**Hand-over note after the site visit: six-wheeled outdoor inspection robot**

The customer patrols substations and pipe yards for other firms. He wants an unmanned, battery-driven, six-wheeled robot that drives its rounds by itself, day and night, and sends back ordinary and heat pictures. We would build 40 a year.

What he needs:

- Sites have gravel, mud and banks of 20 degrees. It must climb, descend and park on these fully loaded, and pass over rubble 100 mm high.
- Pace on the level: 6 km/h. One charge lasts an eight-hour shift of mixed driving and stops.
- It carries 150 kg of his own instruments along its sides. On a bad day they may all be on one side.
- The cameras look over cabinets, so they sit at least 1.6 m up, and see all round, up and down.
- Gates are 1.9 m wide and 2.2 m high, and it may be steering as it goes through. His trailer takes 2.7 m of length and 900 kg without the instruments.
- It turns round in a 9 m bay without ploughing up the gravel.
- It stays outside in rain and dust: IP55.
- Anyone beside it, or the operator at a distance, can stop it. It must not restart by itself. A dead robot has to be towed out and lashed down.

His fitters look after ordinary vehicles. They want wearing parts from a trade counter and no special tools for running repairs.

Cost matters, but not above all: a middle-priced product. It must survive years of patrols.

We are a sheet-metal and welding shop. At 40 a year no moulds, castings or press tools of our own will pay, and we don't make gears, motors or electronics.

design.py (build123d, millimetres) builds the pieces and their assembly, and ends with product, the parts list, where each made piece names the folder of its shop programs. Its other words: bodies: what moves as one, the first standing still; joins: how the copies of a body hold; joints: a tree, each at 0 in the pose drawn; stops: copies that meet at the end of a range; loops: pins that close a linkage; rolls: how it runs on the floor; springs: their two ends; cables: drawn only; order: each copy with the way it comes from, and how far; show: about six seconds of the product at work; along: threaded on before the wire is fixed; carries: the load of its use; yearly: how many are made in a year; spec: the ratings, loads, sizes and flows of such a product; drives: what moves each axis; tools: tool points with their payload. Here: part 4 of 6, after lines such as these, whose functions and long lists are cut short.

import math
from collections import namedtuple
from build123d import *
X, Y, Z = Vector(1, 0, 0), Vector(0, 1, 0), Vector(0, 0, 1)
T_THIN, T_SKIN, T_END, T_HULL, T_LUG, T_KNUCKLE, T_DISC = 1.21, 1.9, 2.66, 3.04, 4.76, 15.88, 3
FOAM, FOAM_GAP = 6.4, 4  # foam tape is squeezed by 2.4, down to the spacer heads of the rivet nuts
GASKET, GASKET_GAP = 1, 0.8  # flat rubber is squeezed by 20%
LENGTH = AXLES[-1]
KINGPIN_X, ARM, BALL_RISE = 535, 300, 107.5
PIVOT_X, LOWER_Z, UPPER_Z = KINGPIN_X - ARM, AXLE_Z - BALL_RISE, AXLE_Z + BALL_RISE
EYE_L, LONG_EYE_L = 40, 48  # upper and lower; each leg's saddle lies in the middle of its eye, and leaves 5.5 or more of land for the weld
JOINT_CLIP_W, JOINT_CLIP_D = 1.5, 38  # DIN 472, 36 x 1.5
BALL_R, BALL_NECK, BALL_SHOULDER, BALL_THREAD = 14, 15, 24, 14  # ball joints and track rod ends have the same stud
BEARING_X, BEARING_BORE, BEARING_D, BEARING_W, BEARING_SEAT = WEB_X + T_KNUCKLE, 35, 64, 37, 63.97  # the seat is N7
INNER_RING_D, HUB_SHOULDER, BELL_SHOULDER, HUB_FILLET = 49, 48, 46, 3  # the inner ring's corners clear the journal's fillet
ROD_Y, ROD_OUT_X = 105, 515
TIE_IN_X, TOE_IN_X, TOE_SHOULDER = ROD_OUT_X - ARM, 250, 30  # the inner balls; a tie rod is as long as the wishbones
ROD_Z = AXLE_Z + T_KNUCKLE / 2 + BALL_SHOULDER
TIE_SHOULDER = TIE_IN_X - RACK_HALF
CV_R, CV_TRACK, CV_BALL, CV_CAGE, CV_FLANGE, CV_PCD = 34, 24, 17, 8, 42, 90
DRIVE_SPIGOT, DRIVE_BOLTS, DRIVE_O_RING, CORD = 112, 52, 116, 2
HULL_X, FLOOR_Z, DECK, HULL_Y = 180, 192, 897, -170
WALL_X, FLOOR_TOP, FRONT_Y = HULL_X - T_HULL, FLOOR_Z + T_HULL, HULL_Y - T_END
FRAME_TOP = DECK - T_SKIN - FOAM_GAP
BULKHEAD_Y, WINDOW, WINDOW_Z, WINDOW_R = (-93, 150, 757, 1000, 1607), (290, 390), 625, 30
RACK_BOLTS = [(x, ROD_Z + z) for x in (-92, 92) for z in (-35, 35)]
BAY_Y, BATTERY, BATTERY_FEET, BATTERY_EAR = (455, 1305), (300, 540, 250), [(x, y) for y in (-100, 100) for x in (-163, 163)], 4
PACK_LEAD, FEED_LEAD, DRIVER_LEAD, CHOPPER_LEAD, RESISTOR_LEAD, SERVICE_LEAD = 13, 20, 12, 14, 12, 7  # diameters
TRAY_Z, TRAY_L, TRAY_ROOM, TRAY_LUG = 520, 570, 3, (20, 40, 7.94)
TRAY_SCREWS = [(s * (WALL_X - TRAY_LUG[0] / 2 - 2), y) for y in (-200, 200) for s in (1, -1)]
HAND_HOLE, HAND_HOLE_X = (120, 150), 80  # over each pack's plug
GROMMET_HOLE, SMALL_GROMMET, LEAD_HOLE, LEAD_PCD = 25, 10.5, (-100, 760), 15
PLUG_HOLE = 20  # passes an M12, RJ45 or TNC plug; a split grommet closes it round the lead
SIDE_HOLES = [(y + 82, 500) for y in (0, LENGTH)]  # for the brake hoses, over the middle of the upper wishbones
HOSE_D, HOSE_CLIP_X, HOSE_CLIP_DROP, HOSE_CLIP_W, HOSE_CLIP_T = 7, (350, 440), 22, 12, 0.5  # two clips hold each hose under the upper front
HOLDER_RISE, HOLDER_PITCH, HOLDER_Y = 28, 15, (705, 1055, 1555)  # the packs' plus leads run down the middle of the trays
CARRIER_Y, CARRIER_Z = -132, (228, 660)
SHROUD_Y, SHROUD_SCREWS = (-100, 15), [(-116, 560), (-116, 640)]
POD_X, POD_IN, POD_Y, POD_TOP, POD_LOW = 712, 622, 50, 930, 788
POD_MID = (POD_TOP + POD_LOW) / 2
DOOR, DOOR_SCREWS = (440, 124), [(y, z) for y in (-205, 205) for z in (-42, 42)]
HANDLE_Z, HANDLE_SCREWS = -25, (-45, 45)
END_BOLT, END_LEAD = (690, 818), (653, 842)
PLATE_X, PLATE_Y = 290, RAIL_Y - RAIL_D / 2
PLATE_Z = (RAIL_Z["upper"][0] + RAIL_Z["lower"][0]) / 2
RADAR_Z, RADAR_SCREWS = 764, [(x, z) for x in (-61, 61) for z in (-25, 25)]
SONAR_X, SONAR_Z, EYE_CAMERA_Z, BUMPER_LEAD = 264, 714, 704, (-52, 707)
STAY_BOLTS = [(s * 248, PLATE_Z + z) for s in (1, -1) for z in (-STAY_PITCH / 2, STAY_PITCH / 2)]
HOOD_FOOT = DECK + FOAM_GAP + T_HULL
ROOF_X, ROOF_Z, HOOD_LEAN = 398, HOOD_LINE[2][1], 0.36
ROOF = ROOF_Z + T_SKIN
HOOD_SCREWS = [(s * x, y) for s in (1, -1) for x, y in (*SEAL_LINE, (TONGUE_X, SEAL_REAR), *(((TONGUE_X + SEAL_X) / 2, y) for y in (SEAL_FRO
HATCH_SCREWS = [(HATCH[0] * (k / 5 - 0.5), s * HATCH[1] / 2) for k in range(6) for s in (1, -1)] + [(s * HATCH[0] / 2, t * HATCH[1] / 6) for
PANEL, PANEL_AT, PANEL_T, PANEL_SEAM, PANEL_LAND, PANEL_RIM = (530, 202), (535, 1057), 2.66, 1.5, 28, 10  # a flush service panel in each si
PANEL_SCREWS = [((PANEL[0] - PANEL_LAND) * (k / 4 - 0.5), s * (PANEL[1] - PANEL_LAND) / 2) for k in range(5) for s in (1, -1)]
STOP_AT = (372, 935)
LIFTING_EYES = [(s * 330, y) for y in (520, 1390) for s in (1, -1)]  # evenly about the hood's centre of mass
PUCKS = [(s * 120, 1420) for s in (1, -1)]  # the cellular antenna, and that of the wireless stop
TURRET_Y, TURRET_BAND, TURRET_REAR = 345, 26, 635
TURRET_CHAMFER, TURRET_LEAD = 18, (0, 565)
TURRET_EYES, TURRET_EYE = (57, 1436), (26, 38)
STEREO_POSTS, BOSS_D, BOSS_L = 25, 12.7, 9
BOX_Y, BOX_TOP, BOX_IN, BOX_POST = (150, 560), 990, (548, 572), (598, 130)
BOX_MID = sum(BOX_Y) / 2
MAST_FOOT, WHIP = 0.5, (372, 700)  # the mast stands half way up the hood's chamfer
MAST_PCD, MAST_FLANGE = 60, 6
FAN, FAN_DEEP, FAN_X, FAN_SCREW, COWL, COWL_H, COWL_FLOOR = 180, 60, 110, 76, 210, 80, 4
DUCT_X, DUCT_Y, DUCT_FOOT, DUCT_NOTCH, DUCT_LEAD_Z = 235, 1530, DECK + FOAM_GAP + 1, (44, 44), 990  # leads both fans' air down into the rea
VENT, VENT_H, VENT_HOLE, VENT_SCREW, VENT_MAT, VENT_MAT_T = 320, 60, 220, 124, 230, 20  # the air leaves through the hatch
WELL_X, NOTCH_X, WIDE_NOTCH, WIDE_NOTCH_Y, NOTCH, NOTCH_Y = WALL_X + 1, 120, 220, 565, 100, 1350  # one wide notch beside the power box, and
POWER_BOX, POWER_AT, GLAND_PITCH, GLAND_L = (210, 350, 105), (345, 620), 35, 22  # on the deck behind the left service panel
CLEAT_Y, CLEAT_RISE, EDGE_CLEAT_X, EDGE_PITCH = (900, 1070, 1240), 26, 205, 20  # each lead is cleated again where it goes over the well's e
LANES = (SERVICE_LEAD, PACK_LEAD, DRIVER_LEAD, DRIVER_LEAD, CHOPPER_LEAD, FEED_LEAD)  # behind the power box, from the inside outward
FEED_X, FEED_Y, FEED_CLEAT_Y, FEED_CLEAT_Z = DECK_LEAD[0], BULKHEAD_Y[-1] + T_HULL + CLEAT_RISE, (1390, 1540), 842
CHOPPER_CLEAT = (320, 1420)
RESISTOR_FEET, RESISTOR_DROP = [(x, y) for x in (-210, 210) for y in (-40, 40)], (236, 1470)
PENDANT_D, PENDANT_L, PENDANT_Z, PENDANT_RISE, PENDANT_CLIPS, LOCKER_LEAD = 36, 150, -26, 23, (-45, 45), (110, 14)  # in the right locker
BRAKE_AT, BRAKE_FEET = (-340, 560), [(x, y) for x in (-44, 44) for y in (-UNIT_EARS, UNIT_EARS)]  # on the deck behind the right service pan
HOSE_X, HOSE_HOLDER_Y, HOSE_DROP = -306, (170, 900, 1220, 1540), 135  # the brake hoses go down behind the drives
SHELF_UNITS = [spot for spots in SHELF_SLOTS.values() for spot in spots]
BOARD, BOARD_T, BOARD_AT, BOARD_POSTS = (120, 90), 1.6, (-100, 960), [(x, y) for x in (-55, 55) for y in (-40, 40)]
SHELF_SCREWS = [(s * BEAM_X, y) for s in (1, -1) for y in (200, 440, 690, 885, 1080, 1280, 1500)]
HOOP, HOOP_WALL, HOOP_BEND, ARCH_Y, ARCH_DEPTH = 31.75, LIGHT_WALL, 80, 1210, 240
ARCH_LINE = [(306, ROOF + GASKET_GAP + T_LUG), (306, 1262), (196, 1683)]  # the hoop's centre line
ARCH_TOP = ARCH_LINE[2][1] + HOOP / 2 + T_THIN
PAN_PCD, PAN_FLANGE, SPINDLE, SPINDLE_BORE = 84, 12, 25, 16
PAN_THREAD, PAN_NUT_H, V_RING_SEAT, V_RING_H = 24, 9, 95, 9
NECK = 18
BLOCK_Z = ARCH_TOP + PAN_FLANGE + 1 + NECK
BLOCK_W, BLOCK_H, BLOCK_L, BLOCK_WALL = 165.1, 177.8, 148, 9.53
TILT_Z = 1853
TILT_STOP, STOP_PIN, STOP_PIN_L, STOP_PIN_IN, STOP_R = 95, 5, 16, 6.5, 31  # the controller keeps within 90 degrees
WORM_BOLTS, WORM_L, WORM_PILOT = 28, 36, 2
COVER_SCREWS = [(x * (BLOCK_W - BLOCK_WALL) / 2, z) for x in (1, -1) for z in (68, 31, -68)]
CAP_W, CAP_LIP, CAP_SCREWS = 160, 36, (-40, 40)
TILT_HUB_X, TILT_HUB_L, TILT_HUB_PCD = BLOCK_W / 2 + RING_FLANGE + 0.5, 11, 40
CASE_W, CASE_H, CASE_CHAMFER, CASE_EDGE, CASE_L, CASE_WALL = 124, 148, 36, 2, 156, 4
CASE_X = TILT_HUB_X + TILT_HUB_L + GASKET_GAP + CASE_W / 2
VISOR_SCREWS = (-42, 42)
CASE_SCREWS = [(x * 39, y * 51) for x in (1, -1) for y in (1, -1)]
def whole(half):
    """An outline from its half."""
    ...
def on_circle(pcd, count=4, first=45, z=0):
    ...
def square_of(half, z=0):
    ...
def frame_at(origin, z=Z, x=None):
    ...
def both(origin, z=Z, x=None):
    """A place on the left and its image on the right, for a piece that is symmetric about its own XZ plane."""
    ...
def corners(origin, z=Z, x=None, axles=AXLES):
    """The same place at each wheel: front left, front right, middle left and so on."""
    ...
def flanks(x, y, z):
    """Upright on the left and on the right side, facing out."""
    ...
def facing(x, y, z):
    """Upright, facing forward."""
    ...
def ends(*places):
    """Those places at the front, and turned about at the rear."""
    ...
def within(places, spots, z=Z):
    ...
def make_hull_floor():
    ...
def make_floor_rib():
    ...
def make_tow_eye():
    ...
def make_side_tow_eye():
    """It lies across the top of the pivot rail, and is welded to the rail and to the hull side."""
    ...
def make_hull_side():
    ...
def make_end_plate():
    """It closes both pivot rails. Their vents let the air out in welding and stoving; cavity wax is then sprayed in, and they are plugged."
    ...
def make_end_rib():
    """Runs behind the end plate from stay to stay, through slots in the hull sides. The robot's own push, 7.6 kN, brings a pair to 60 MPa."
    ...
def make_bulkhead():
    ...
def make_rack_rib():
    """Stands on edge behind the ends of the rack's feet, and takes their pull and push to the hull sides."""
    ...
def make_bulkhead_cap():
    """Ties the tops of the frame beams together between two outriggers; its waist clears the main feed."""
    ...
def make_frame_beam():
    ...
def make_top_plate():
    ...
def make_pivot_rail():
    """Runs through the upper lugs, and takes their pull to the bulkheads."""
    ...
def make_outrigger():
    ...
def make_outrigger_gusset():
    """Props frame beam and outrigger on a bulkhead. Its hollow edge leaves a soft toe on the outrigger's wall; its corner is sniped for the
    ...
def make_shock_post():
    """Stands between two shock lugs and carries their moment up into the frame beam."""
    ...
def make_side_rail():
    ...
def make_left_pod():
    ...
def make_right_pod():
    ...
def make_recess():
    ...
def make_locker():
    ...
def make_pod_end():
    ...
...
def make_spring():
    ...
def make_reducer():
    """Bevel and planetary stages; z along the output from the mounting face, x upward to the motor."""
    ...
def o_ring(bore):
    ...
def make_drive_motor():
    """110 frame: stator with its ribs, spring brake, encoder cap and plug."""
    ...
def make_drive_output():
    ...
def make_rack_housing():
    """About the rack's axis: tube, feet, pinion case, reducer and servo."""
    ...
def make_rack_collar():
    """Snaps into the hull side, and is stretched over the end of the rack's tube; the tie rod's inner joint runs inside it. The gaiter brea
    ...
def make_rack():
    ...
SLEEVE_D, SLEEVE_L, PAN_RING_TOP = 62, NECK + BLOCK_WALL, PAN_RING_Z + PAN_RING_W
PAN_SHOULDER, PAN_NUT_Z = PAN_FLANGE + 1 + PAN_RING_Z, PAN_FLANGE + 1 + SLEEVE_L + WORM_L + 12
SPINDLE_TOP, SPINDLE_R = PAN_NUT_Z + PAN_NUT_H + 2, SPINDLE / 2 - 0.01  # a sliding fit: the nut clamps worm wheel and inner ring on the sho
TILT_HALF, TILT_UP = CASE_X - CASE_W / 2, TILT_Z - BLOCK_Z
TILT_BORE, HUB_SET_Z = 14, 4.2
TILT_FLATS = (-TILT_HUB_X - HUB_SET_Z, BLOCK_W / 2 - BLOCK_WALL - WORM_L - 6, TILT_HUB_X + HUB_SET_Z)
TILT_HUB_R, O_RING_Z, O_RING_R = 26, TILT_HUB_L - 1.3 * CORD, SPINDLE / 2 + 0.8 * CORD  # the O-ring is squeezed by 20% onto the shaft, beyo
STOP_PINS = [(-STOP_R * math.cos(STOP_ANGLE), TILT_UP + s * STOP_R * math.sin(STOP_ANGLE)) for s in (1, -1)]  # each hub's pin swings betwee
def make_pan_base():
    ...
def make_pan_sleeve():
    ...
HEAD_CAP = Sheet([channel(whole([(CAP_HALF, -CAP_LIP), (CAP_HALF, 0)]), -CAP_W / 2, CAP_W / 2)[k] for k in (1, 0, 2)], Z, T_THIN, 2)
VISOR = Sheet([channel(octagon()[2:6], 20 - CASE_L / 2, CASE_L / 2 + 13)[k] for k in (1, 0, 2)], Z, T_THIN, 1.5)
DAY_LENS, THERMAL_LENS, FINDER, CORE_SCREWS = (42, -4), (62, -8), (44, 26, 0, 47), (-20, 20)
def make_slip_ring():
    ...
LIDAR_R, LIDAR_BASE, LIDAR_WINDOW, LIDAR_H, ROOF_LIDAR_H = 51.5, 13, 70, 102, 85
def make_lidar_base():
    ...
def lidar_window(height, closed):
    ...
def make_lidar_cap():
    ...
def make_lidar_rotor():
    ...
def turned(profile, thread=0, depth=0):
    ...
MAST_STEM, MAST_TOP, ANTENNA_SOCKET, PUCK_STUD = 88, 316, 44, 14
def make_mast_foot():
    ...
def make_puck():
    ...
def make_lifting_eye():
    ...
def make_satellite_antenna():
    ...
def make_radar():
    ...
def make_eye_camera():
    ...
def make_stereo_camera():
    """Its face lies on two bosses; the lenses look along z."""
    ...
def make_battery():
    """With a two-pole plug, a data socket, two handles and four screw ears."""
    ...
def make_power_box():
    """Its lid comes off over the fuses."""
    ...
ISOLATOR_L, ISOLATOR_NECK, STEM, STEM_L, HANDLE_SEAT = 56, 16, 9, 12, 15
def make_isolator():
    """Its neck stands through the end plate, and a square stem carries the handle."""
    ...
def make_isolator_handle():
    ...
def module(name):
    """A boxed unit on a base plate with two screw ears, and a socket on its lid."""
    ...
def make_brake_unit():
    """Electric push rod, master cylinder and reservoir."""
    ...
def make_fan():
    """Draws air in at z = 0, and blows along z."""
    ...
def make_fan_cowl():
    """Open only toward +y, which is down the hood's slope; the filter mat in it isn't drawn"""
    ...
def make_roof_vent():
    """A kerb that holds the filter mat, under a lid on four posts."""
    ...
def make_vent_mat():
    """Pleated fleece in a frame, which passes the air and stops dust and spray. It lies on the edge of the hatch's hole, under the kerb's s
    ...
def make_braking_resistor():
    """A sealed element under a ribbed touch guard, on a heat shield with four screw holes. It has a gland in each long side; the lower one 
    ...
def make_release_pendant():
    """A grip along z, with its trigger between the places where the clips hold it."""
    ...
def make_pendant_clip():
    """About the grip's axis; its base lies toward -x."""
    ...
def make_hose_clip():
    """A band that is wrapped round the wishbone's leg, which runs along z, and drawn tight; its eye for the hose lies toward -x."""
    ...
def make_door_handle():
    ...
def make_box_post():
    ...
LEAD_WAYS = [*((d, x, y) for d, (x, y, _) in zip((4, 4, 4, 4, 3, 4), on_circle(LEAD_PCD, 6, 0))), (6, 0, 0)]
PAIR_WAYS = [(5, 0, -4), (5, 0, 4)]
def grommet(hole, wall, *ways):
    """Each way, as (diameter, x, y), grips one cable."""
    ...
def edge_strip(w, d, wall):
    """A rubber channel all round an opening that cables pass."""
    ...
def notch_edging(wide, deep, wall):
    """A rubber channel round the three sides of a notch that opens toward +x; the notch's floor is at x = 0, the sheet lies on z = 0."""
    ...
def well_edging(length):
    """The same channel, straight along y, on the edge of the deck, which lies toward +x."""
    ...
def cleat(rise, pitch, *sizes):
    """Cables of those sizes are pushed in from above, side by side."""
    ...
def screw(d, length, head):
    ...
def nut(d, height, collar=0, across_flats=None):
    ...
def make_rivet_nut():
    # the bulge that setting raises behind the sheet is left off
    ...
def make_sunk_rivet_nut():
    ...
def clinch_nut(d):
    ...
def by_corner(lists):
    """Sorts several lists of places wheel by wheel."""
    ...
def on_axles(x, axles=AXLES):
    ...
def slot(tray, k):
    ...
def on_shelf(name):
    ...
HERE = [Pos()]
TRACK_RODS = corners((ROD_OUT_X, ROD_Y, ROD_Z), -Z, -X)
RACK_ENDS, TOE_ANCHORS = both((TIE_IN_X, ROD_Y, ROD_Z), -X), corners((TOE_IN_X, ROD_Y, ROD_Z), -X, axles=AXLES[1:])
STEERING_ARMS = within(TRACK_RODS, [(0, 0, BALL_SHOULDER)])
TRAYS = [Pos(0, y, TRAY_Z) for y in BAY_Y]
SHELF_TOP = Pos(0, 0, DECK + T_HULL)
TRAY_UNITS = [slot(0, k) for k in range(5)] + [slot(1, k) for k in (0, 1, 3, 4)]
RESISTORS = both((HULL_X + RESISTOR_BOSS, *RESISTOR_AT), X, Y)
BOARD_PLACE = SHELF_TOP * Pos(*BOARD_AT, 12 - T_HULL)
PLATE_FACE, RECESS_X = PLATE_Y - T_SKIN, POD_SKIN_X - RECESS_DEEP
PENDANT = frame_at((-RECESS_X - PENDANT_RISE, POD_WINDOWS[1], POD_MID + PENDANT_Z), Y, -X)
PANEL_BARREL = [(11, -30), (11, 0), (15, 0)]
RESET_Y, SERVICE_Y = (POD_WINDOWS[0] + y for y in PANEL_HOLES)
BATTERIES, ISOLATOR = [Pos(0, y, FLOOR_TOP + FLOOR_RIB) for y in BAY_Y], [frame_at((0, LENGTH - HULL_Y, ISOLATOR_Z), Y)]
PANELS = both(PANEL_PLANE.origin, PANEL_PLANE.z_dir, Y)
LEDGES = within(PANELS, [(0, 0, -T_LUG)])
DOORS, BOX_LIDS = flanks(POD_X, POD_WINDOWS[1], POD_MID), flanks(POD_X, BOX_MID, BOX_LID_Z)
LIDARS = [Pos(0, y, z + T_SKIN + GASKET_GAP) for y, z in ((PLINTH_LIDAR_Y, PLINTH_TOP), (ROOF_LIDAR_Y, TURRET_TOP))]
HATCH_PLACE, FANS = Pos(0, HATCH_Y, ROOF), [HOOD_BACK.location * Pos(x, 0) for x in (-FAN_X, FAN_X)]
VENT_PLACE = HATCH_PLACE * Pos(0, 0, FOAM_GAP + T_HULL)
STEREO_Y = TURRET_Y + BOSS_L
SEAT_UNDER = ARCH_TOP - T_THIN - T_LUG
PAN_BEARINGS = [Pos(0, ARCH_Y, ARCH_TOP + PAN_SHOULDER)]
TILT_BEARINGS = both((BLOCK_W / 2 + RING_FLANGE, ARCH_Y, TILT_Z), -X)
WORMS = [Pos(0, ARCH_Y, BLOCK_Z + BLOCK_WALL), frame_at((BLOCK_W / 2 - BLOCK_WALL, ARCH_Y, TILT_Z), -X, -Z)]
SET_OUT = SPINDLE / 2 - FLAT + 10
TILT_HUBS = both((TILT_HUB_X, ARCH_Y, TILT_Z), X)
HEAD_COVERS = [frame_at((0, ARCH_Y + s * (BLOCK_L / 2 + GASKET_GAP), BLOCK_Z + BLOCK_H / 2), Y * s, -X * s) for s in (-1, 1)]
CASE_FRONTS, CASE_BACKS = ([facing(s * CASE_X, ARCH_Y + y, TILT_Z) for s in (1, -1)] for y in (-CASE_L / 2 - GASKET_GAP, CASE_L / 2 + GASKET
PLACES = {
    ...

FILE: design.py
    "Outer CV bell": on_axles(KINGPIN_X),
    "Flange screw": within(on_axles(PIVOT_X - CV_FLANGE + 8), on_circle(CV_PCD)),
    # Steering, and the toe links of the other axles
    "Rack housing": [Pos(0, ROD_Y, ROD_Z)],
    "Rack": [frame_at((0, ROD_Y, ROD_Z), X)],
    "Rack screw": [frame_at((x, BULKHEAD_Y[1] + T_HULL, z), Y) for x, z in RACK_BOLTS],
    "Rack collar": both((HULL_X, ROD_Y, ROD_Z), -X, Z),
    "Rack end": RACK_ENDS,
    "Tie rod": TRACK_RODS[:2],
    "Tie rod stud": TRACK_RODS[:2],
    "Tie rod boot": TRACK_RODS[:2],
    "Rack gaiter": both((HULL_X, ROD_Y, ROD_Z), X),
    "Toe link anchor": TOE_ANCHORS,
    "Toe link": TRACK_RODS[2:],
    "Toe link stud": TRACK_RODS[2:],
    "Toe link boot": TRACK_RODS[2:],
    "Anchor boot": TOE_ANCHORS,
    "Rod nut": within(STEERING_ARMS, [(0, 0, T_KNUCKLE)]),
    # Batteries and power electronics
    "Battery": BATTERIES,
    "Rib nut": within(BATTERIES, BATTERY_FEET),
    "Battery screw": within(BATTERIES, [(*p, BATTERY_EAR) for p in BATTERY_FEET]),

    "Isolator": ISOLATOR,
    "Isolator nut": within(ISOLATOR, [(0, 0, T_END)]),
    "Isolator handle": within(ISOLATOR, [(0, 0, ISOLATOR_NECK)]),
    "Isolator screw": within(ISOLATOR, [(0, 0, ISOLATOR_NECK + HANDLE_SEAT)]),
    "Driver tray": TRAYS,
    "Tray lug": [tray * Pos(x, y, -T_LUG) * Rot(0, 0, 180 * (x < 0)) for tray in TRAYS for x, y in TRAY_SCREWS],
    "Tray screw": within(TRAYS, TRAY_SCREWS),
    "Tray edging": within(TRAYS, [(HAND_HOLE_X, 0, 0)], -Z),
    "Lead holder": [Pos(0, y, TRAY_Z) for y in HOLDER_Y],
    "Wheel driver": [slot(0, 1), slot(0, 0), slot(0, 4), slot(0, 3), slot(1, 4), slot(1, 3)],
    "Steering driver": [slot(0, 2)],
    "Brake actuator": [Pos(*BRAKE_AT, DECK + FOAM_GAP)],
    "Power box": [Pos(*POWER_AT, DECK + FOAM_GAP)],
    "Converter 24 V": [slot(1, 1)],
    "Converter 12 V": on_shelf("Converter 12 V"),
    "Vehicle controller": [slot(1, 0)],
    "Tray unit nut": within(TRAY_UNITS, [(x, y, -T_LUG) for x, y, _ in ears([(0, 0)])], -Z),
    "Tray unit screw": within(TRAY_UNITS, [(x, y, 3) for x, y, _ in ears([(0, 0)])]),
    "Braking resistor": RESISTORS,
    "Resistor screw": within(RESISTORS, [(*p, 3) for p in RESISTOR_FEET]),
    # Decks and the shelf under the hood
    "Frame nut": [Pos(*p, FRAME_TOP) for p in DECK_SCREWS + SHELF_SCREWS],
    "Deck seal": [Pos(0, 0, FRAME_TOP)],
    "Deck": [Pos(0, 0, DECK_UNDER)],
    "Hood nut": [Pos(*p, DECK) for p in HOOD_SCREWS],
    "Deck unit nut": [Pos(*p, DECK) for p in UNIT_FEET],
    "Deck unit screw": [Pos(*p, DECK + FOAM_GAP + 3) for p in UNIT_FEET],
    "Upstand": both((UPSTAND_X, UPSTAND_Y, DECK + UPSTAND / 2), Y, Z),
    "Deck cleat": [Pos(POWER_AT[0], y, DECK) for y in CLEAT_Y],
    "Edge cleat": [frame_at((EDGE_CLEAT_X, NOTCH_Y, DECK), Z, Y)],
    "Chopper cleat": [frame_at((*CHOPPER_CLEAT, DECK), Z, Y)],
    "Feed cleat": [*(Pos(FEED_X, y, DECK) for y in FEED_CLEAT_Y), *(frame_at((x, FEED_Y, DECK), Z, Y) for x in (POWER_AT[0], EDGE_CLEAT_X)), frame_at((0, FEED_Y - CLEAT_RISE, FEED_CLEAT_Z), Y)],
    "Hose holder": [*(Pos(HOSE_X, y, DECK) for y in HOSE_HOLDER_Y), *(frame_at((-EDGE_CLEAT_X, y, DECK), Z, Y) for y in (SIDE_HOLES[0][0], FEED_Y))],
    "Well edging": [Pos(WELL_X, WIDE_NOTCH_Y, DECK_UNDER), *corners((WELL_X, 0, DECK_UNDER), axles=(40, LENGTH - 40))],
    "Short well edging": both((WELL_X, NOTCH_Y, DECK_UNDER)),
    "Post nut": [frame_at((*p, DECK_UNDER), -Z) for p in BOX_POSTS],
    "End band": ends(Pos()),
    "Fascia": ends(Pos()),
    "Fascia pad": ends(*both((STAY_BOLTS[0][0], FRONT_Y, PLATE_Z), -Y)),
    "Deck screw": [Pos(*p, DECK) for p in DECK_SCREWS],
    "Shelf": [Pos(0, 0, DECK)],
    "Wide notch edging": [Pos(NOTCH_X, WIDE_NOTCH_Y, DECK)],
    "Notch edging": both((NOTCH_X, NOTCH_Y, DECK)),
    "Shelf screw": [Pos(*p, DECK + T_HULL) for p in SHELF_SCREWS],
    "Computer": on_shelf("Computer"),
    "Network switch": on_shelf("Network switch"),
    "Safety relay": on_shelf("Safety relay"),
    "Satellite receiver": on_shelf("Satellite receiver"),
    "Stop receiver": on_shelf("Stop receiver"),
    "Radio": on_shelf("Radio"),
    "Lidar interface": on_shelf("Lidar interface"),
    "Release relay": on_shelf("Release relay"),
    "Fan controller": on_shelf("Fan controller"),
    "Brake chopper": on_shelf("Brake chopper"),
    "Shelf unit nut": within([SHELF_TOP], [(x, y, -T_HULL) for x, y, _ in ears(SHELF_UNITS)], -Z),
    "Shelf unit screw": within([SHELF_TOP], [(x, y, 3) for x, y, _ in ears(SHELF_UNITS)]),
    "Board standoff": within([BOARD_PLACE], [(*p, -12) for p in BOARD_POSTS]),
    "Safety board": [BOARD_PLACE],
    "Board screw": within([BOARD_PLACE], [(*p, BOARD_T) for p in BOARD_POSTS]),
    # Nose and shrouds
    "Nose": HERE,
    "Left cheek": HERE,
    "Right cheek": HERE,
    "Left temple": HERE,
    "Right temple": HERE,
    "Left skirt": HERE,
    "Right skirt": HERE,
    "Left carrier": HERE,
    "Right carrier": HERE,
    "Carrier web": [facing(0, CARRIER_Y + T_HULL, 0), frame_at((0, CARRIER_Y, 0), Y, -X)],
    "Nose nut": [place for spot, out in NOSE_SCREWS for place in both(spot - out * T_HULL, -out, Y)],
    "Nose screw": [place for spot, out in NOSE_SCREWS for place in both(spot + out * T_SKIN, out, Y)],
    "Left shroud": HERE,
    "Right shroud": HERE,
    "Shroud nut": by_corner(both((WALL_X, y, z), -X) for y, z in SHROUD_SCREWS),
    "Shroud screw": by_corner(both((SHROUD_X, y, z), X) for y, z in SHROUD_SCREWS),
    # Bumpers
    "Upper rail": ends(Pos()),
    "Lower rail": HERE,
    "Rear lower rail": ends(Pos())[1:],
    "Rail foot": ends(facing(0, POD_Y, 0), frame_at((0, POD_Y - T_LUG, 0), Y, -X)),
    "Bumper stay": ends(*both((PLATE_X, STAY_Y, PLATE_Z), -Y)),
    "Bumper plate": ends(facing(0, PLATE_Y, PLATE_Z)),
    "Stay bolt": ends(*[frame_at((x, HULL_Y, z), Y) for x, z in STAY_BOLTS]),
    "Stay nut": ends(*[facing(x, STAY_Y - T_LUG, z) for x, z in STAY_BOLTS]),
    "Rail bolt": ends(*both((END_BOLT[0], POD_Y - T_LUG, END_BOLT[1]), -Y)),
    "Rail nut": ends(*both((END_BOLT[0], POD_Y + T_LUG, END_BOLT[1]), Y)),
    "Pod grommet": [frame_at((END_LEAD[0], POD_Y - T_LUG, END_LEAD[1]), Y)],
    "Plate grommet": ends(frame_at((BUMPER_LEAD[0], PLATE_FACE, BUMPER_LEAD[1]), Y)),
    "Radar": ends(facing(0, PLATE_FACE, RADAR_Z)),
    "Radar nut": ends(*[frame_at((x, PLATE_Y, RADAR_Z + z), Y) for x, z in RADAR_SCREWS]),
    "Radar screw": ends(*[facing(x, PLATE_FACE - 4, RADAR_Z + z) for x, z in RADAR_SCREWS]),
    "Driving camera": ends(facing(0, PLATE_FACE, EYE_CAMERA_Z)),
    "Driving camera nut": ends(frame_at((0, PLATE_Y, EYE_CAMERA_Z), Y)),
    "Sonar": ends(*both((SONAR_X, PLATE_FACE, SONAR_Z), -Y)),
    "Sonar nut": ends(*both((SONAR_X, PLATE_Y, SONAR_Z), Y)),
    # Stop buttons, and the fittings of the side pods
    "Stop button": [Pos(*p, ROOF) for p in whole([STOP_AT])],
    "Stop nut": [frame_at((*p, ROOF_Z), -Z) for p in whole([STOP_AT])],
    "Reset button": flanks(RECESS_X, RESET_Y, POD_MID)[:1],
    "Release socket": flanks(RECESS_X, RESET_Y, POD_MID)[1:],
    "Charge socket": flanks(RECESS_X, SERVICE_Y, POD_MID)[:1],
    "Key switch": flanks(RECESS_X, SERVICE_Y, POD_MID)[1:],
    "Panel nut": corners((RECESS_X - T_SKIN, 0, POD_MID), -X, Y, (RESET_Y, SERVICE_Y)),
    "Release pendant": [PENDANT],
    "Pendant clip": within([PENDANT], [(0, 0, z) for z in PENDANT_CLIPS]),
    "Pod door": DOORS,
    "Door handle": within(DOORS, [(0, HANDLE_Z, T_SKIN)]),
    "Handle screw": within(DOORS, [(x, HANDLE_Z, 0) for x in HANDLE_SCREWS], -Z),
    "Door nut": within(DOORS, [(*p, -T_SKIN) for p in DOOR_SCREWS], -Z),
    "Door screw": within(DOORS, [(*p, T_SKIN) for p in DOOR_SCREWS]),
    "Box post": [Pos(*p, DECK) for p in BOX_POSTS],
    "Side box": [Pos(0, BOX_MID, 0) * Rot(0, 0, angle) for angle in (0, 180)],
    "Box screw": [Pos(*p, BOX_TOP + T_SKIN) for p in BOX_POSTS],
    "Box lid": BOX_LIDS,
    "Lid nut": within(BOX_LIDS, [(x, 0, -T_SKIN) for x in LID_SCREWS], -Z),
    "Lid screw": within(BOX_LIDS, [(x, 0, T_SKIN) for x in LID_SCREWS]),
    # Hood and what stands on it
    "Hood": HERE,
    "Hood base": [Pos(0, 0, DECK + FOAM_GAP)],
    "Arch bearer": [Pos(0, ARCH_Y, ROOF_Z) * Rot(0, 0, 90)],
    "Air duct": HERE,
    "Duct edging": both((DUCT_X, FEED_Y, DUCT_FOOT + DUCT_NOTCH[1]), X, -Z),
    "Duct grommet": [frame_at((0, DUCT_Y - T_THIN, DUCT_LEAD_Z), Y)],
    "Mast plate": [MAST.location * Pos(0, 0, -T_SKIN - T_LUG)],
    "Whip plate": [Pos(*WHIP, ROOF_Z - T_LUG)],
    "Eye pad": [Pos(*p, ROOF_Z - T_LUG) for p in LIFTING_EYES],
    "Left hood side": HERE,
    "Right hood side": HERE,
    "Panel rim": PANELS,
    "Panel ledge": LEDGES,
    "Left wing": HERE,
    "Right wing": HERE,
    "Plinth": HERE,
    "Left plinth side": HERE,
    "Right plinth side": HERE,
    "Turret": HERE,
    "Turret front": HERE,
    "Turret back": [facing(0, TURRET_REAR + T_SKIN, 0)],
    "Mast grommet": [frame_at(MAST_LEAD, -Z)],
    "Turret grommet": [frame_at((*TURRET_LEAD, TURRET_TOP + T_SKIN), -Z)],
    "Hood seal": [Pos(0, 0, DECK)],
    "Hood screw": [Pos(*p, HOOD_FOOT) for p in HOOD_SCREWS],
    "Hatch nut": within([HATCH_PLACE], HATCH_SCREWS),
    "Hatch seal": [HATCH_PLACE],
    "Hatch": [HATCH_PLACE * Pos(0, 0, FOAM_GAP)],
    "Hatch screw": within([HATCH_PLACE], [(*p, FOAM_GAP + T_HULL) for p in HATCH_SCREWS]),
    "Roof vent": [VENT_PLACE],
    "Vent filter mat": [VENT_PLACE],
    "Vent screw": within([HATCH_PLACE], square_of(VENT_SCREW, FOAM_GAP), -Z),
    "Ledge nut": within(LEDGES, PANEL_SCREWS),
    "Panel seal": LEDGES,
    "Service panel": within(LEDGES, [(0, 0, FOAM_GAP)]),
    "Panel screw": within(LEDGES, [(*p, FOAM_GAP + PANEL_T) for p in PANEL_SCREWS]),
    "Lifting eye": [Pos(*p, ROOF) * Rot(0, 0, 90) for p in LIFTING_EYES],
    "Eye screw": [frame_at((*p, ROOF_Z - T_LUG), -Z) for p in LIFTING_EYES],
    "Fan": within(FANS, [(0, 0, -T_SKIN)], -Z),
    "Fan cowl": FANS,
    "Fan screw": within(FANS, square_of(FAN_SCREW, COWL_FLOOR)),
    "Front lidar base": LIDARS[:1],
    "Front lidar window": LIDARS[:1],
    "Front lidar cap": LIDARS[:1],
    "Front lidar rotor": LIDARS[:1],
    "Roof lidar base": LIDARS[1:],
    "Roof lidar window": LIDARS[1:],
    "Roof lidar rotor": LIDARS[1:],
    "Lidar pad": within(LIDARS, [(0, 0, -GASKET_GAP)]),
    "Lidar screw": within(LIDARS, [(0, 0, -T_SKIN - GASKET_GAP)], -Z),
    "Turret window": [facing(s * TURRET_EYES[0], TURRET_Y, TURRET_EYES[1]) for s in (1, -1)],
    "Stereo boss": both((STEREO_POSTS, TURRET_Y, TURRET_EYES[1]), Y),
    "Stereo camera": [facing(0, STEREO_Y, TURRET_EYES[1])],
    "Stereo screw": both((STEREO_POSTS, STEREO_Y + 20, TURRET_EYES[1]), Y),
    "Mast foot": [MAST.location],
    "Mast stem": [MAST.location],
    "Mast pole": [MAST.location],
    "Satellite antenna": [MAST.location * Pos(0, 0, MAST_TOP)],
    "Mast screw": within([MAST.location * Pos(0, 0, MAST_FLANGE)], MAST_SCREWS),
    "Mast nut": within([MAST.location * Pos(0, 0, -T_SKIN - T_LUG)], MAST_SCREWS, -Z),
    "Whip base": [Pos(*WHIP, ROOF)],
    "Whip": [Pos(*WHIP, ROOF)],
    "Whip tip": [Pos(*WHIP, ROOF)],
    "Whip nut": [frame_at((*WHIP, ROOF_Z - T_LUG), -Z)],
    "Cellular antenna": [Pos(*PUCKS[0], ROOF)],
    "Stop antenna": [Pos(*PUCKS[1], ROOF)],
    "Antenna nut": [frame_at((*p, ROOF_Z), -Z) for p in PUCKS],
    # Arch
    "Hoop": [Pos(0, ARCH_Y + s * (ARCH_DEPTH - HOOP) / 2, 0) for s in (-1, 1)],
    "Arch skin": [Pos(0, ARCH_Y, 0)],
    "Camera seat": [Pos(0, ARCH_Y, SEAT_UNDER)],
    "Arch foot": both(Vector(ARCH_LEAD) + Z * GASKET_GAP),
    "Foot gasket": both(ARCH_LEAD),
    "Arch grommet": [frame_at((*ARCH_LEAD[:2], ARCH_LINE[0][1]), -Z)],
    "Seat grommet": [frame_at((0, ARCH_Y, SEAT_UNDER + T_LUG), -Z)],
    "Arch nut": [frame_at((x, y, ROOF_Z - T_HULL), -Z) for x, y, _ in ARCH_FEET],
    "Arch screw": [Pos(x, y, ARCH_LINE[0][1]) for x, y, _ in ARCH_FEET],
    # Pan-tilt head
    "Pan base": [Pos(0, ARCH_Y, ARCH_TOP)],
    "Pan base screw": within([Pos(0, ARCH_Y, SEAT_UNDER)], on_circle(PAN_PCD), -Z),
    "Slip ring": [Pos(0, ARCH_Y, ARCH_TOP + SPINDLE_TOP)],
    "Pan sleeve": [Pos(0, ARCH_Y, BLOCK_Z - NECK)],
    "Head block": [Pos(0, ARCH_Y, BLOCK_Z)],
    "Pan bearing outer ring": PAN_BEARINGS,
    "Pan bearing inner ring": PAN_BEARINGS,
    "Pan circlip": within(PAN_BEARINGS, [(0, 0, -CLIP_W)]),
    "Pan seal": [Pos(0, ARCH_Y, ARCH_TOP + PAN_FLANGE)],
    "Pan nut": [Pos(0, ARCH_Y, ARCH_TOP + PAN_NUT_Z + PAN_NUT_H / 2)],
    "Tilt bearing outer ring": TILT_BEARINGS,
    "Tilt bearing inner ring": TILT_BEARINGS,
    "Worm gearmotor": WORMS,
    "Worm output": WORMS,
    "Pan drive screw": within(WORMS[:1], square_of(WORM_BOLTS, 5.5 - SLEEVE_L), -Z),
    "Tilt drive screw": within(WORMS[1:], square_of(WORM_BOLTS, -BLOCK_WALL), -Z),
    "Set screw": within(WORMS, [(0, -SET_OUT, WORM_L + 6)], -Y) + both((TILT_FLATS[2], ARCH_Y + SET_OUT, TILT_Z), Y),
    "Tilt shaft": [frame_at((0, ARCH_Y, TILT_Z), X)],
    "Cable bush": [frame_at((0, ARCH_Y + SPINDLE / 2, TILT_Z), Y), *both((TILT_HALF + CASE_WALL, ARCH_Y, TILT_Z), X)],
    "Tilt hub": TILT_HUBS,
    "Hub O-ring": within(TILT_HUBS, [(0, 0, (O_RING_Z + TILT_HUB_L) / 2)]),
    "Hub gasket": within(TILT_HUBS, [(0, 0, TILT_HUB_L)]),
    "Tilt hub screw": within(TILT_HUBS, on_circle(TILT_HUB_PCD, z=5), -Z),
    "Hub pin": within(TILT_HUBS, [(STOP_PIN_IN - TILT_HUB_R, 0, HUB_SET_Z)], -X),
    "Stop pin": by_corner(both((BLOCK_W / 2 - STOP_PIN_IN, ARCH_Y + y, BLOCK_Z + z), X) for y, z in STOP_PINS),
    "Head gasket": within(HEAD_COVERS, [(0, 0, -GASKET_GAP)]),
    "Head cover": HEAD_COVERS,
    "Head cover screw": within(HEAD_COVERS, [(*p, T_HULL) for p in COVER_SCREWS]),
    "Head cap": [Pos(0, ARCH_Y, BLOCK_Z + BLOCK_H) * Rot(0, 0, 90)],
    "Head cap screw": [Pos(0, ARCH_Y + y, BLOCK_Z + BLOCK_H + HEAD_CAP.t) for y in CAP_SCREWS],
    "Head controller": [frame_at((-BLOCK_W / 2 + BLOCK_WALL, ARCH_Y, BLOCK_Z + 62), X)],
    "Head converter": [Pos(-54, ARCH_Y, BLOCK_Z + BLOCK_WALL)],
    "Camera case": [frame_at((s * CASE_X, ARCH_Y, TILT_Z), Y * s, -X * s) for s in (1, -1)],
    "Case gasket": by_corner([within(CASE_FRONTS, [(0, 0, -GASKET_GAP)]), within(CASE_BACKS, [(0, 0, GASKET_GAP)], -Z)]),
    "Visor": [Pos(s * CASE_X, ARCH_Y, TILT_Z) * Rot(0, 0, 180) for s in (1, -1)],
    "Visor screw": [Pos(s * CASE_X, ARCH_Y + y, TILT_Z + CASE_H / 2 + VISOR.t) for s in (1, -1) for y in VISOR_SCREWS],
    "Thermal face": CASE_FRONTS[:1],
    "Day face": CASE_FRONTS[1:],
    "Case back": within(CASE_BACKS, [(0, 0, -T_HULL)]),
    "Face screw": within(CASE_FRONTS, [(*p, T_HULL) for p in CASE_SCREWS]),
    "Back screw": within(CASE_BACKS, [(*p, -T_HULL) for p in CASE_SCREWS], -Z),
    "Thermal camera": CASE_BACKS[:1],
    "Day camera": CASE_BACKS[1:],
    "Camera screw": within(CASE_BACKS, [(x, 0, -T_HULL) for x in CORE_SCREWS], -Z),
    "Germanium window": within(CASE_FRONTS[:1], [(0, THERMAL_LENS[1], 0)]),
    "Glass window": within(CASE_FRONTS[1:], [(0, DAY_LENS[1], 0)]),
    "Range finder": within(CASE_FRONTS[:1], [(0, FINDER[3], 0)]),
}


def placed(name, piece):
    return [place * piece for place in PLACES[name]]


if __name__ == "__main__":
    assembly = Compound(children=[
        *placed("Hull floor", make_hull_floor()),  # Hull floor
        *placed("Floor rib", make_floor_rib()),  # Floor rib
        *placed("Hull side", make_hull_side()),  # Hull side
        *placed("End plate", make_end_plate()),  # End plate
        *placed("End rib", make_end_rib()),  # End rib
        *placed("Bulkhead", make_bulkhead()),  # Bulkhead
        *placed("Rack rib", make_rack_rib()),  # Rack rib
        *placed("Bulkhead cap", make_bulkhead_cap()),  # Bulkhead cap
        *placed("Frame beam", make_frame_beam()),  # Frame beam
        *placed("Top plate", make_top_plate()),  # Top plate
        *placed("Pivot rail", make_pivot_rail()),  # Pivot rail
        *placed("Outrigger", make_outrigger()),  # Outrigger
        *placed("Outrigger gusset", make_outrigger_gusset()),  # Outrigger gusset
        *placed("Shock post", make_shock_post()),  # Shock post
        *placed("Lower lug", make_lower_lug()),  # Lower lug
        *placed("Upper lug", make_upper_lug()),  # Upper lug
        *placed("Shock lug", make_shock_lug()),  # Shock lug
        *placed("Toe web", make_toe_web()),  # Toe web
        *placed("Toe boss", make_toe_boss()),  # Toe boss
        *placed("Gaiter spigot", make_gaiter_spigot()),  # Gaiter spigot
        *placed("Resistor boss", make_resistor_boss()),  # Resistor boss
        *placed("Tow eye", make_tow_eye()),  # Tow eye
        *placed("Side tow eye", make_side_tow_eye()),  # Side tow eye
        *placed("Left pod", make_left_pod()),  # Left pod
        *placed("Right pod", make_right_pod()),  # Right pod
        *placed("Recess", make_recess()),  # Recess
        *placed("Locker", make_locker()),  # Locker
        *placed("Side rail", make_side_rail()),  # Side rail
        *placed("Pod end", make_pod_end()),  # Pod end
        *placed("Hose grommet", grommet(GROMMET_HOLE, T_HULL, (HOSE_D, 0, 0))),  # Hose grommet
        *placed("Charge grommet", grommet(GROMMET_HOLE, T_SKIN, (12, 0, 0))),  # Charge grommet
        *placed("Switch grommet", grommet(GROMMET_HOLE, T_SKIN, *PAIR_WAYS)),  # Switch grommet
        *placed("Resistor grommet", grommet(GROMMET_HOLE, T_SKIN, (RESISTOR_LEAD, 0, 0))),  # Resistor grommet
        *placed("Pendant grommet", grommet(PLUG_HOLE, T_SKIN, (5, 0, 0))),  # Pendant grommet
        *placed("Front grommet", grommet(GROMMET_HOLE, T_END, *LEAD_WAYS)),  # Front grommet
        *placed("Rear grommet", grommet(GROMMET_HOLE, T_END, LEAD_WAYS[0], *LEAD_WAYS[3:6])),  # Rear grommet
        *placed("Blank grommet", grommet(GROMMET_HOLE, T_END)),  # Blank grommet
        *placed("Rail grommet", grommet(SMALL_GROMMET, T_END)),  # Rail grommet
        *placed("Window edging", edge_strip(*WINDOW, T_HULL)),  # Window edging
        *placed("Lower front leg", make_lower_front_leg()),  # Lower front leg
        *placed("Lower rear leg", make_lower_rear_leg()),  # Lower rear leg
        *placed("Upper front leg", make_upper_front_leg()),  # Upper front leg
        *placed("Upper rear leg", make_upper_rear_leg()),  # Upper rear leg
        *placed("Arm eye", make_arm_eye()),  # Arm eye
        *placed("Long arm eye", make_long_arm_eye()),  # Long arm eye
        *placed("Ball cup", make_ball_cup()),  # Ball cup
        *placed("Shock seat", make_shock_seat()),  # Shock seat
        *placed("Pivot bush", make_pivot_bush()),  # Pivot bush
        *placed("Pivot sleeve", pivot_sleeve(EYE_L)),  # Pivot sleeve
        *placed("Long pivot sleeve", pivot_sleeve(LONG_EYE_L)),  # Long pivot sleeve
        *placed("Pivot bolt", screw(10, 70, "hex")),  # Pivot bolt
        *placed("Long pivot bolt", screw(10, 80, "hex")),  # Long pivot bolt
        *placed("Pivot nut", nut(10, 8, 3.9)),  # Pivot nut
        *placed("Ball joint housing", make_ball_housing()),  # Ball joint housing
        *placed("Ball stud", make_ball_stud()),  # Ball stud
        *placed("Ball joint boot", make_stud_boot()),  # Ball joint boot
        *placed("Ball joint circlip", circlip(JOINT_CLIP_D, JOINT_CLIP_W)),  # Ball joint circlip
        *placed("Ball nut", nut(BALL_THREAD, 14.1)),  # Ball nut
        *placed("Shock body", make_shock_body()),  # Shock body
        *placed("Preload collar", make_preload_collar()),  # Preload collar
        *placed("Shock rod", make_shock_rod()),  # Shock rod
        *placed("Spring", make_spring()),  # Spring
        *placed("Shock bolt", screw(10, 55, "hex")),  # Shock bolt
        *placed("Shock nut", nut(10, 8, 3.9)),  # Shock nut
        *placed("Knuckle", make_knuckle()),  # Knuckle
        *placed("Knuckle ear", make_knuckle_ear()),  # Knuckle ear
        *placed("Bearing housing", make_bearing_housing()),  # Bearing housing
        *placed("Steering arm", make_steering_arm()),  # Steering arm
        *placed("Right steering arm", make_right_steering_arm()),  # Right steering arm
        *placed("Wheel bearing outer ring", ring(BEARING_D, INNER_RING_D + 0.1, BEARING_W)),  # Wheel bearing outer ring
        *placed("Wheel bearing inner ring", make_wheel_inner_ring()),  # Wheel bearing inner ring
        *placed("Wheel circlip", circlip(CLIP_D, CLIP_W)),  # Wheel circlip
        *placed("Hub", make_hub()),  # Hub
        *placed("Brake disc", make_brake_disc()),  # Brake disc
        *placed("Wheel stud", make_wheel_stud()),  # Wheel stud
        *placed("Caliper", make_caliper()),  # Caliper
        *placed("Caliper bolt", screw(8, 30, "hex")),  # Caliper bolt
        *placed("Hose clip", make_hose_clip()),  # Hose clip
        *placed("Rim", make_rim()),  # Rim
        *placed("Tyre", make_tyre()),  # Tyre
        *placed("Wheel nut", make_wheel_nut()),  # Wheel nut
        *placed("Hub washer", ring(37, 21, 3)),  # Hub washer
        *placed("Hub nut", nut(20, 16.9, 5.9)),  # Hub nut

        *placed("Reducer", make_reducer()),  # Reducer
        *placed("Drive motor", make_drive_motor()),  # Drive motor
        *placed("Drive output", make_drive_output()),  # Drive output
        *placed("Reducer O-ring", o_ring(DRIVE_O_RING)),  # Reducer O-ring
        *placed("Reducer screw", screw(8, 16, "cap")),  # Reducer screw
        *placed("Inner CV cup", make_inner_cup()),  # Inner CV cup
        *placed("CV cage", make_cv_cage()),  # CV cage
        *placed("Half shaft", make_half_shaft()),  # Half shaft
        *placed("CV boot", make_cv_boot()),  # CV boot
        *placed("Outer CV bell", make_outer_bell()),  # Outer CV bell
        *placed("Flange screw", screw(8, 20, "cap")),  # Flange screw
        *placed("Rack housing", make_rack_housing()),  # Rack housing
        *placed("Rack", make_rack()),  # Rack
        *placed("Rack screw", screw(8, 16, "cap")),  # Rack screw
        *placed("Rack collar", make_rack_collar()),  # Rack collar
        *placed("Rack end", make_rod_socket(TIE_SHOULDER)),  # Rack end
        *placed("Tie rod", make_track_rod(ROD_OUT_X - TIE_IN_X)),  # Tie rod
        *placed("Tie rod stud", make_ball_stud()),  # Tie rod stud
        *placed("Tie rod boot", make_stud_boot()),  # Tie rod boot
        *placed("Rack gaiter", make_rack_gaiter()),  # Rack gaiter
        *placed("Toe link anchor", make_rod_socket(TOE_SHOULDER)),  # Toe link anchor
        *placed("Toe link", make_track_rod(ROD_OUT_X - TOE_IN_X)),  # Toe link
        *placed("Toe link stud", make_ball_stud()),  # Toe link stud
        *placed("Toe link boot", make_stud_boot()),  # Toe link boot
        *placed("Anchor boot", make_anchor_boot()),  # Anchor boot
        *placed("Rod nut", nut(BALL_THREAD, 14.1)),  # Rod nut
        *placed("Battery", make_battery()),  # Battery
        *placed("Rib nut", make_sunk_rivet_nut()),  # Rib nut
        *placed("Battery screw", screw(6, 16, "cap")),  # Battery screw
        *placed("Isolator", make_isolator()),  # Isolator
        *placed("Isolator nut", nut(24, 6, across_flats=32)),  # Isolator nut
        *placed("Isolator handle", make_isolator_handle()),  # Isolator handle
        *placed("Isolator screw", screw(4, 10, "cap")),  # Isolator screw
        *placed("Driver tray", make_driver_tray()),  # Driver tray
        *placed("Tray lug", make_tray_lug()),  # Tray lug
        *placed("Tray screw", screw(6, 12, "button")),  # Tray screw
        *placed("Tray edging", edge_strip(*HAND_HOLE, T_LUG)),  # Tray edging
        *placed("Lead holder", cleat(HOLDER_RISE, HOLDER_PITCH, PACK_LEAD, PACK_LEAD)),  # Lead holder
        *placed("Wheel driver", module("Wheel driver")),  # Wheel driver
        *placed("Steering driver", module("Steering driver")),  # Steering driver
        *placed("Brake actuator", make_brake_unit()),  # Brake actuator
        *placed("Power box", make_power_box()),  # Power box
        *placed("Converter 24 V", module("Converter 24 V")),  # Converter 24 V
        *placed("Converter 12 V", module("Converter 12 V")),  # Converter 12 V
        *placed("Vehicle controller", module("Vehicle controller")),  # Vehicle controller
        *placed("Tray unit nut", clinch_nut(4)),  # Tray unit nut
        *placed("Tray unit screw", screw(4, 10, "cap")),  # Tray unit screw
        *placed("Braking resistor", make_braking_resistor()),  # Braking resistor
        *placed("Resistor screw", screw(6, 16, "cap")),  # Resistor screw
        *placed("Frame nut", make_rivet_nut()),  # Frame nut
        *placed("Deck seal", make_deck_seal()),  # Deck seal
        *placed("Deck", make_deck()),  # Deck
        *placed("Hood nut", make_rivet_nut()),  # Hood nut
        *placed("Deck unit nut", make_rivet_nut()),  # Deck unit nut
        *placed("Deck unit screw", screw(6, 20, "button")),  # Deck unit screw
        *placed("Upstand", make_upstand()),  # Upstand
        *placed("Deck cleat", cleat(CLEAT_RISE, GLAND_PITCH, *LANES)),  # Deck cleat
        *placed("Edge cleat", cleat(CLEAT_RISE, EDGE_PITCH, *LANES[:4])),  # Edge cleat
        *placed("Chopper cleat", cleat(CLEAT_RISE, EDGE_PITCH, CHOPPER_LEAD)),  # Chopper cleat
        *placed("Feed cleat", cleat(CLEAT_RISE, GLAND_PITCH, FEED_LEAD)),  # Feed cleat
        *placed("Hose holder", cleat(HOLDER_RISE, HOLDER_PITCH, HOSE_D, HOSE_D)),  # Hose holder
        *placed("Well edging", well_edging(WIDE_NOTCH - 14)),  # Well edging
        *placed("Short well edging", well_edging(NOTCH - 6)),  # Short well edging
        *placed("Post nut", clinch_nut(6)),  # Post nut
        *placed("End band", make_end_band()),  # End band
        *placed("Fascia", make_fascia()),  # Fascia
        *placed("Fascia pad", make_fascia_pad()),  # Fascia pad
        *placed("Deck screw", screw(6, 16, "button")),  # Deck screw
        *placed("Shelf", make_shelf()),  # Shelf
        *placed("Wide notch edging", notch_edging(WIDE_NOTCH, WELL_X - NOTCH_X - 3, T_HULL)),  # Wide notch edging
        *placed("Notch edging", notch_edging(NOTCH, WELL_X - NOTCH_X - 3, T_HULL)),  # Notch edging
        *placed("Shelf screw", screw(6, 20, "button")),  # Shelf screw
        *placed("Computer", module("Computer")),  # Computer
        *placed("Network switch", module("Network switch")),  # Network switch
        *placed("Safety relay", module("Safety relay")),  # Safety relay
        *placed("Satellite receiver", module("Satellite receiver")),  # Satellite receiver
        *placed("Stop receiver", module("Stop receiver")),  # Stop receiver
        *placed("Radio", module("Radio")),  # Radio
        *placed("Lidar interface", module("Lidar interface")),  # Lidar interface
        *placed("Release relay", module("Release relay")),  # Release relay
        *placed("Fan controller", module("Fan controller")),  # Fan controller
        *placed("Brake chopper", module("Brake chopper")),  # Brake chopper
        *placed("Shelf unit nut", clinch_nut(4)),  # Shelf unit nut
        *placed("Shelf unit screw", screw(4, 10, "cap")),  # Shelf unit screw
        *placed("Board standoff", ring(4.2, 3, 12)),  # Board standoff
        *placed("Safety board", make_safety_board()),  # Safety board
        *placed("Board screw", screw(3, 8, "cap")),  # Board screw
        *placed("Nose", make_nose()),  # Nose
        *placed("Left cheek", make_left_cheek()),  # Left cheek
        *placed("Right cheek", make_right_cheek()),  # Right cheek
        *placed("Left temple", make_left_temple()),  # Left temple
        *placed("Right temple", make_right_temple()),  # Right temple
        *placed("Left skirt", make_left_skirt()),  # Left skirt
        *placed("Right skirt", make_right_skirt()),  # Right skirt
        *placed("Left carrier", make_left_carrier()),  # Left carrier
        *placed("Right carrier", make_right_carrier()),  # Right carrier
        *placed("Carrier web", make_carrier_web()),  # Carrier web
        *placed("Nose nut", clinch_nut(5)),  # Nose nut
        *placed("Nose screw", screw(5, 8, "button")),  # Nose screw
        *placed("Left shroud", make_left_shroud()),  # Left shroud
        *placed("Right shroud", make_right_shroud()),  # Right shroud
        *placed("Shroud nut", clinch_nut(5)),  # Shroud nut
        *placed("Shroud screw", screw(5, 8, "button")),  # Shroud screw
        *placed("Upper rail", make_upper_rail()),  # Upper rail
        *placed("Lower rail", make_lower_rail()),  # Lower rail
        *placed("Rear lower rail", make_rear_lower_rail()),  # Rear lower rail
        *placed("Rail foot", make_rail_foot()),  # Rail foot
        *placed("Bumper stay", make_bumper_stay()),  # Bumper stay
        *placed("Bumper plate", make_bumper_plate()),  # Bumper plate
        *placed("Stay bolt", screw(8, 25, "hex")),  # Stay bolt
        *placed("Stay nut", nut(8, 6.8, 2.4)),  # Stay nut
        *placed("Rail bolt", screw(10, 25, "hex")),  # Rail bolt
        *placed("Rail nut", nut(10, 8.4, 3)),  # Rail nut
        *placed("Pod grommet", grommet(SMALL_GROMMET, 2 * T_LUG, (4, 0, 0))),  # Pod grommet
        *placed("Plate grommet", grommet(12.5, T_SKIN, (9, 0, 0))),  # Plate grommet
        *placed("Radar", make_radar()),  # Radar
        *placed("Radar nut", clinch_nut(4)),  # Radar nut
        *placed("Radar screw", screw(4, 10, "button")),  # Radar screw
        *placed("Driving camera", make_eye_camera()),  # Driving camera
        *placed("Driving camera nut", nut(12, 6)),  # Driving camera nut
        *placed("Sonar", turned([(9, -30), (9, 0), (12.5, 0), (12.5, 3), (10, 4)])),  # Sonar
        *placed("Sonar nut", nut(18, 4, across_flats=24)),  # Sonar nut
        *placed("Stop button", turned([*PANEL_BARREL, (15, 14), (10, 14), (10, 25), (20, 25), (20, 35), (14, 42)])),  # Stop button
        *placed("Stop nut", nut(22, 5, across_flats=27)),  # Stop nut
        *placed("Reset button", turned([*PANEL_BARREL, (15, 9), (11, 9), (11, 11)])),  # Reset button
        *placed("Release socket", turned([*PANEL_BARREL, (17, 0), (17, 16), (14, 19)])),  # Release socket
        *placed("Charge socket", turned([*PANEL_BARREL, (21, 0), (21, 26), (18, 30)])),  # Charge socket
        *placed("Key switch", turned([*PANEL_BARREL, (15, 10), (10, 14)])),  # Key switch
        *placed("Panel nut", nut(22, 5, across_flats=27)),  # Panel nut
        *placed("Release pendant", make_release_pendant()),  # Release pendant
        *placed("Pendant clip", make_pendant_clip()),  # Pendant clip
        *placed("Pod door", make_pod_door()),  # Pod door
        *placed("Door handle", make_door_handle()),  # Door handle
        *placed("Handle screw", screw(6, 10, "button")),  # Handle screw
        *placed("Door nut", clinch_nut(4)),  # Door nut
        *placed("Door screw", screw(4, 8, "button")),  # Door screw
        *placed("Box post", make_box_post()),  # Box post
        *placed("Side box", make_side_box()),  # Side box
        *placed("Box screw", screw(6, 10, "button")),  # Box screw
        *placed("Box lid", make_box_lid()),  # Box lid
        *placed("Lid nut", clinch_nut(4)),  # Lid nut
        *placed("Lid screw", screw(4, 8, "button")),  # Lid screw
        *placed("Hood", make_hood()),  # Hood
        *placed("Hood base", make_hood_base()),  # Hood base
        *placed("Arch bearer", make_arch_bearer()),  # Arch bearer
        *placed("Air duct", make_air_duct()),  # Air duct
        *placed("Duct edging", notch_edging(*DUCT_NOTCH, T_THIN)),  # Duct edging
        *placed("Duct grommet", grommet(GROMMET_HOLE, T_THIN, *PAIR_WAYS)),  # Duct grommet
        *placed("Mast plate", make_mast_plate()),  # Mast plate
        *placed("Whip plate", make_whip_plate()),  # Whip plate
        *placed("Eye pad", make_eye_pad()),  # Eye pad
        *placed("Left hood side", make_left_hood_side()),  # Left hood side
        *placed("Right hood side", make_right_hood_side()),  # Right hood side
        *placed("Panel rim", make_panel_rim()),  # Panel rim
        *placed("Panel ledge", make_panel_ledge()),  # Panel ledge
        *placed("Left wing", make_left_wing()),  # Left wing
        *placed("Right wing", make_right_wing()),  # Right wing
        *placed("Plinth", make_plinth()),  # Plinth
        *placed("Left plinth side", make_left_plinth_side()),  # Left plinth side
        *placed("Right plinth side", make_right_plinth_side()),  # Right plinth side
        *placed("Turret", make_turret()),  # Turret
        *placed("Turret front", make_turret_front()),  # Turret front
        *placed("Turret back", make_turret_back()),  # Turret back
        *placed("Mast grommet", grommet(PLUG_HOLE, T_SKIN, (5, 0, 0))),  # Mast grommet
        *placed("Turret grommet", grommet(PLUG_HOLE, T_SKIN, (6, 0, 0))),  # Turret grommet
        *placed("Hood seal", make_hood_seal()),  # Hood seal
        *placed("Hood screw", screw(6, 20, "button")),  # Hood screw
        *placed("Hatch nut", make_rivet_nut()),  # Hatch nut
        *placed("Hatch seal", make_hatch_seal()),  # Hatch seal
        *placed("Hatch", make_hatch()),  # Hatch
        *placed("Hatch screw", screw(6, 20, "button")),  # Hatch screw
        *placed("Roof vent", make_roof_vent()),  # Roof vent
        *placed("Vent filter mat", make_vent_mat()),  # Vent filter mat
        *placed("Vent screw", screw(5, 12, "button")),  # Vent screw
        *placed("Ledge nut", make_rivet_nut()),  # Ledge nut
        *placed("Panel seal", make_panel_seal()),  # Panel seal
        *placed("Service panel", make_service_panel()),  # Service panel
        *placed("Panel screw", screw(6, 20, "button")),  # Panel screw
        *placed("Lifting eye", make_lifting_eye()),  # Lifting eye
        *placed("Eye screw", screw(8, 16, "button")),  # Eye screw
        *placed("Fan", make_fan()),  # Fan
        *placed("Fan cowl", make_fan_cowl()),  # Fan cowl
        *placed("Fan screw", screw(4, 16, "button")),  # Fan screw
        *placed("Front lidar base", make_lidar_base()),  # Front lidar base
        *placed("Front lidar window", lidar_window(LIDAR_WINDOW, False)),  # Front lidar window
        *placed("Front lidar cap", make_lidar_cap()),  # Front lidar cap
        *placed("Front lidar rotor", make_lidar_rotor()),  # Front lidar rotor
        *placed("Roof lidar base", make_lidar_base()),  # Roof lidar base
        *placed("Roof lidar window", lidar_window(ROOF_LIDAR_H, True)),  # Roof lidar window
        *placed("Roof lidar rotor", make_lidar_rotor()),  # Roof lidar rotor
        *placed("Lidar pad", make_lidar_pad()),  # Lidar pad
        *placed("Lidar screw", screw(6.35, 9.5, "button")),  # Lidar screw
        *placed("Turret window", make_turret_window()),  # Turret window
        *placed("Stereo boss", make_stereo_boss()),  # Stereo boss
        *placed("Stereo camera", make_stereo_camera()),  # Stereo camera
        *placed("Stereo screw", screw(3, 25, "cap")),  # Stereo screw
        *placed("Mast foot", make_mast_foot()),  # Mast foot
        *placed("Mast stem", turned([(9, 13), (9, MAST_STEM)])),  # Mast stem
        *placed("Mast pole", turned([(13, MAST_STEM), (13, MAST_TOP)])),  # Mast pole
        *placed("Satellite antenna", make_satellite_antenna()),  # Satellite antenna
        *placed("Mast screw", screw(5, 16, "button")),  # Mast screw
        *placed("Mast nut", clinch_nut(5)),  # Mast nut
        *placed("Whip base", turned([(6, -24), (6, 0), (15, 0), (15, 10), (9, 14), (9, 75)])),  # Whip base
        *placed("Whip", turned([(7, 75), (6, 560)])),  # Whip
        *placed("Whip tip", turned([(8, 560), (8, 579), (5, 582)])),  # Whip tip
        *placed("Whip nut", nut(12, 10.8, 3.6)),  # Whip nut
        *placed("Cellular antenna", make_puck()),  # Cellular antenna
        *placed("Stop antenna", make_puck()),  # Stop antenna
        *placed("Antenna nut", nut(12, 6)),  # Antenna nut
        *placed("Hoop", make_hoop()),  # Hoop
        *placed("Arch skin", make_arch_skin()),  # Arch skin
        *placed("Camera seat", make_camera_seat()),  # Camera seat
        *placed("Arch foot", make_arch_foot()),  # Arch foot
        *placed("Foot gasket", make_foot_gasket()),  # Foot gasket
        *placed("Arch grommet", grommet(PLUG_HOLE, T_LUG + GASKET_GAP + T_SKIN + T_HULL, (6, 0, 0))),  # Arch grommet
        *placed("Seat grommet", grommet(PLUG_HOLE, T_LUG, (6, 0, 0))),  # Seat grommet
        *placed("Arch nut", clinch_nut(6)),  # Arch nut
        *placed("Arch screw", screw(6, 16, "button")),  # Arch screw
        *placed("Pan base", make_pan_base()),  # Pan base
        *placed("Pan base screw", screw(8, 18, "button")),  # Pan base screw
        *placed("Slip ring", make_slip_ring()),  # Slip ring
        *placed("Pan sleeve", make_pan_sleeve()),  # Pan sleeve
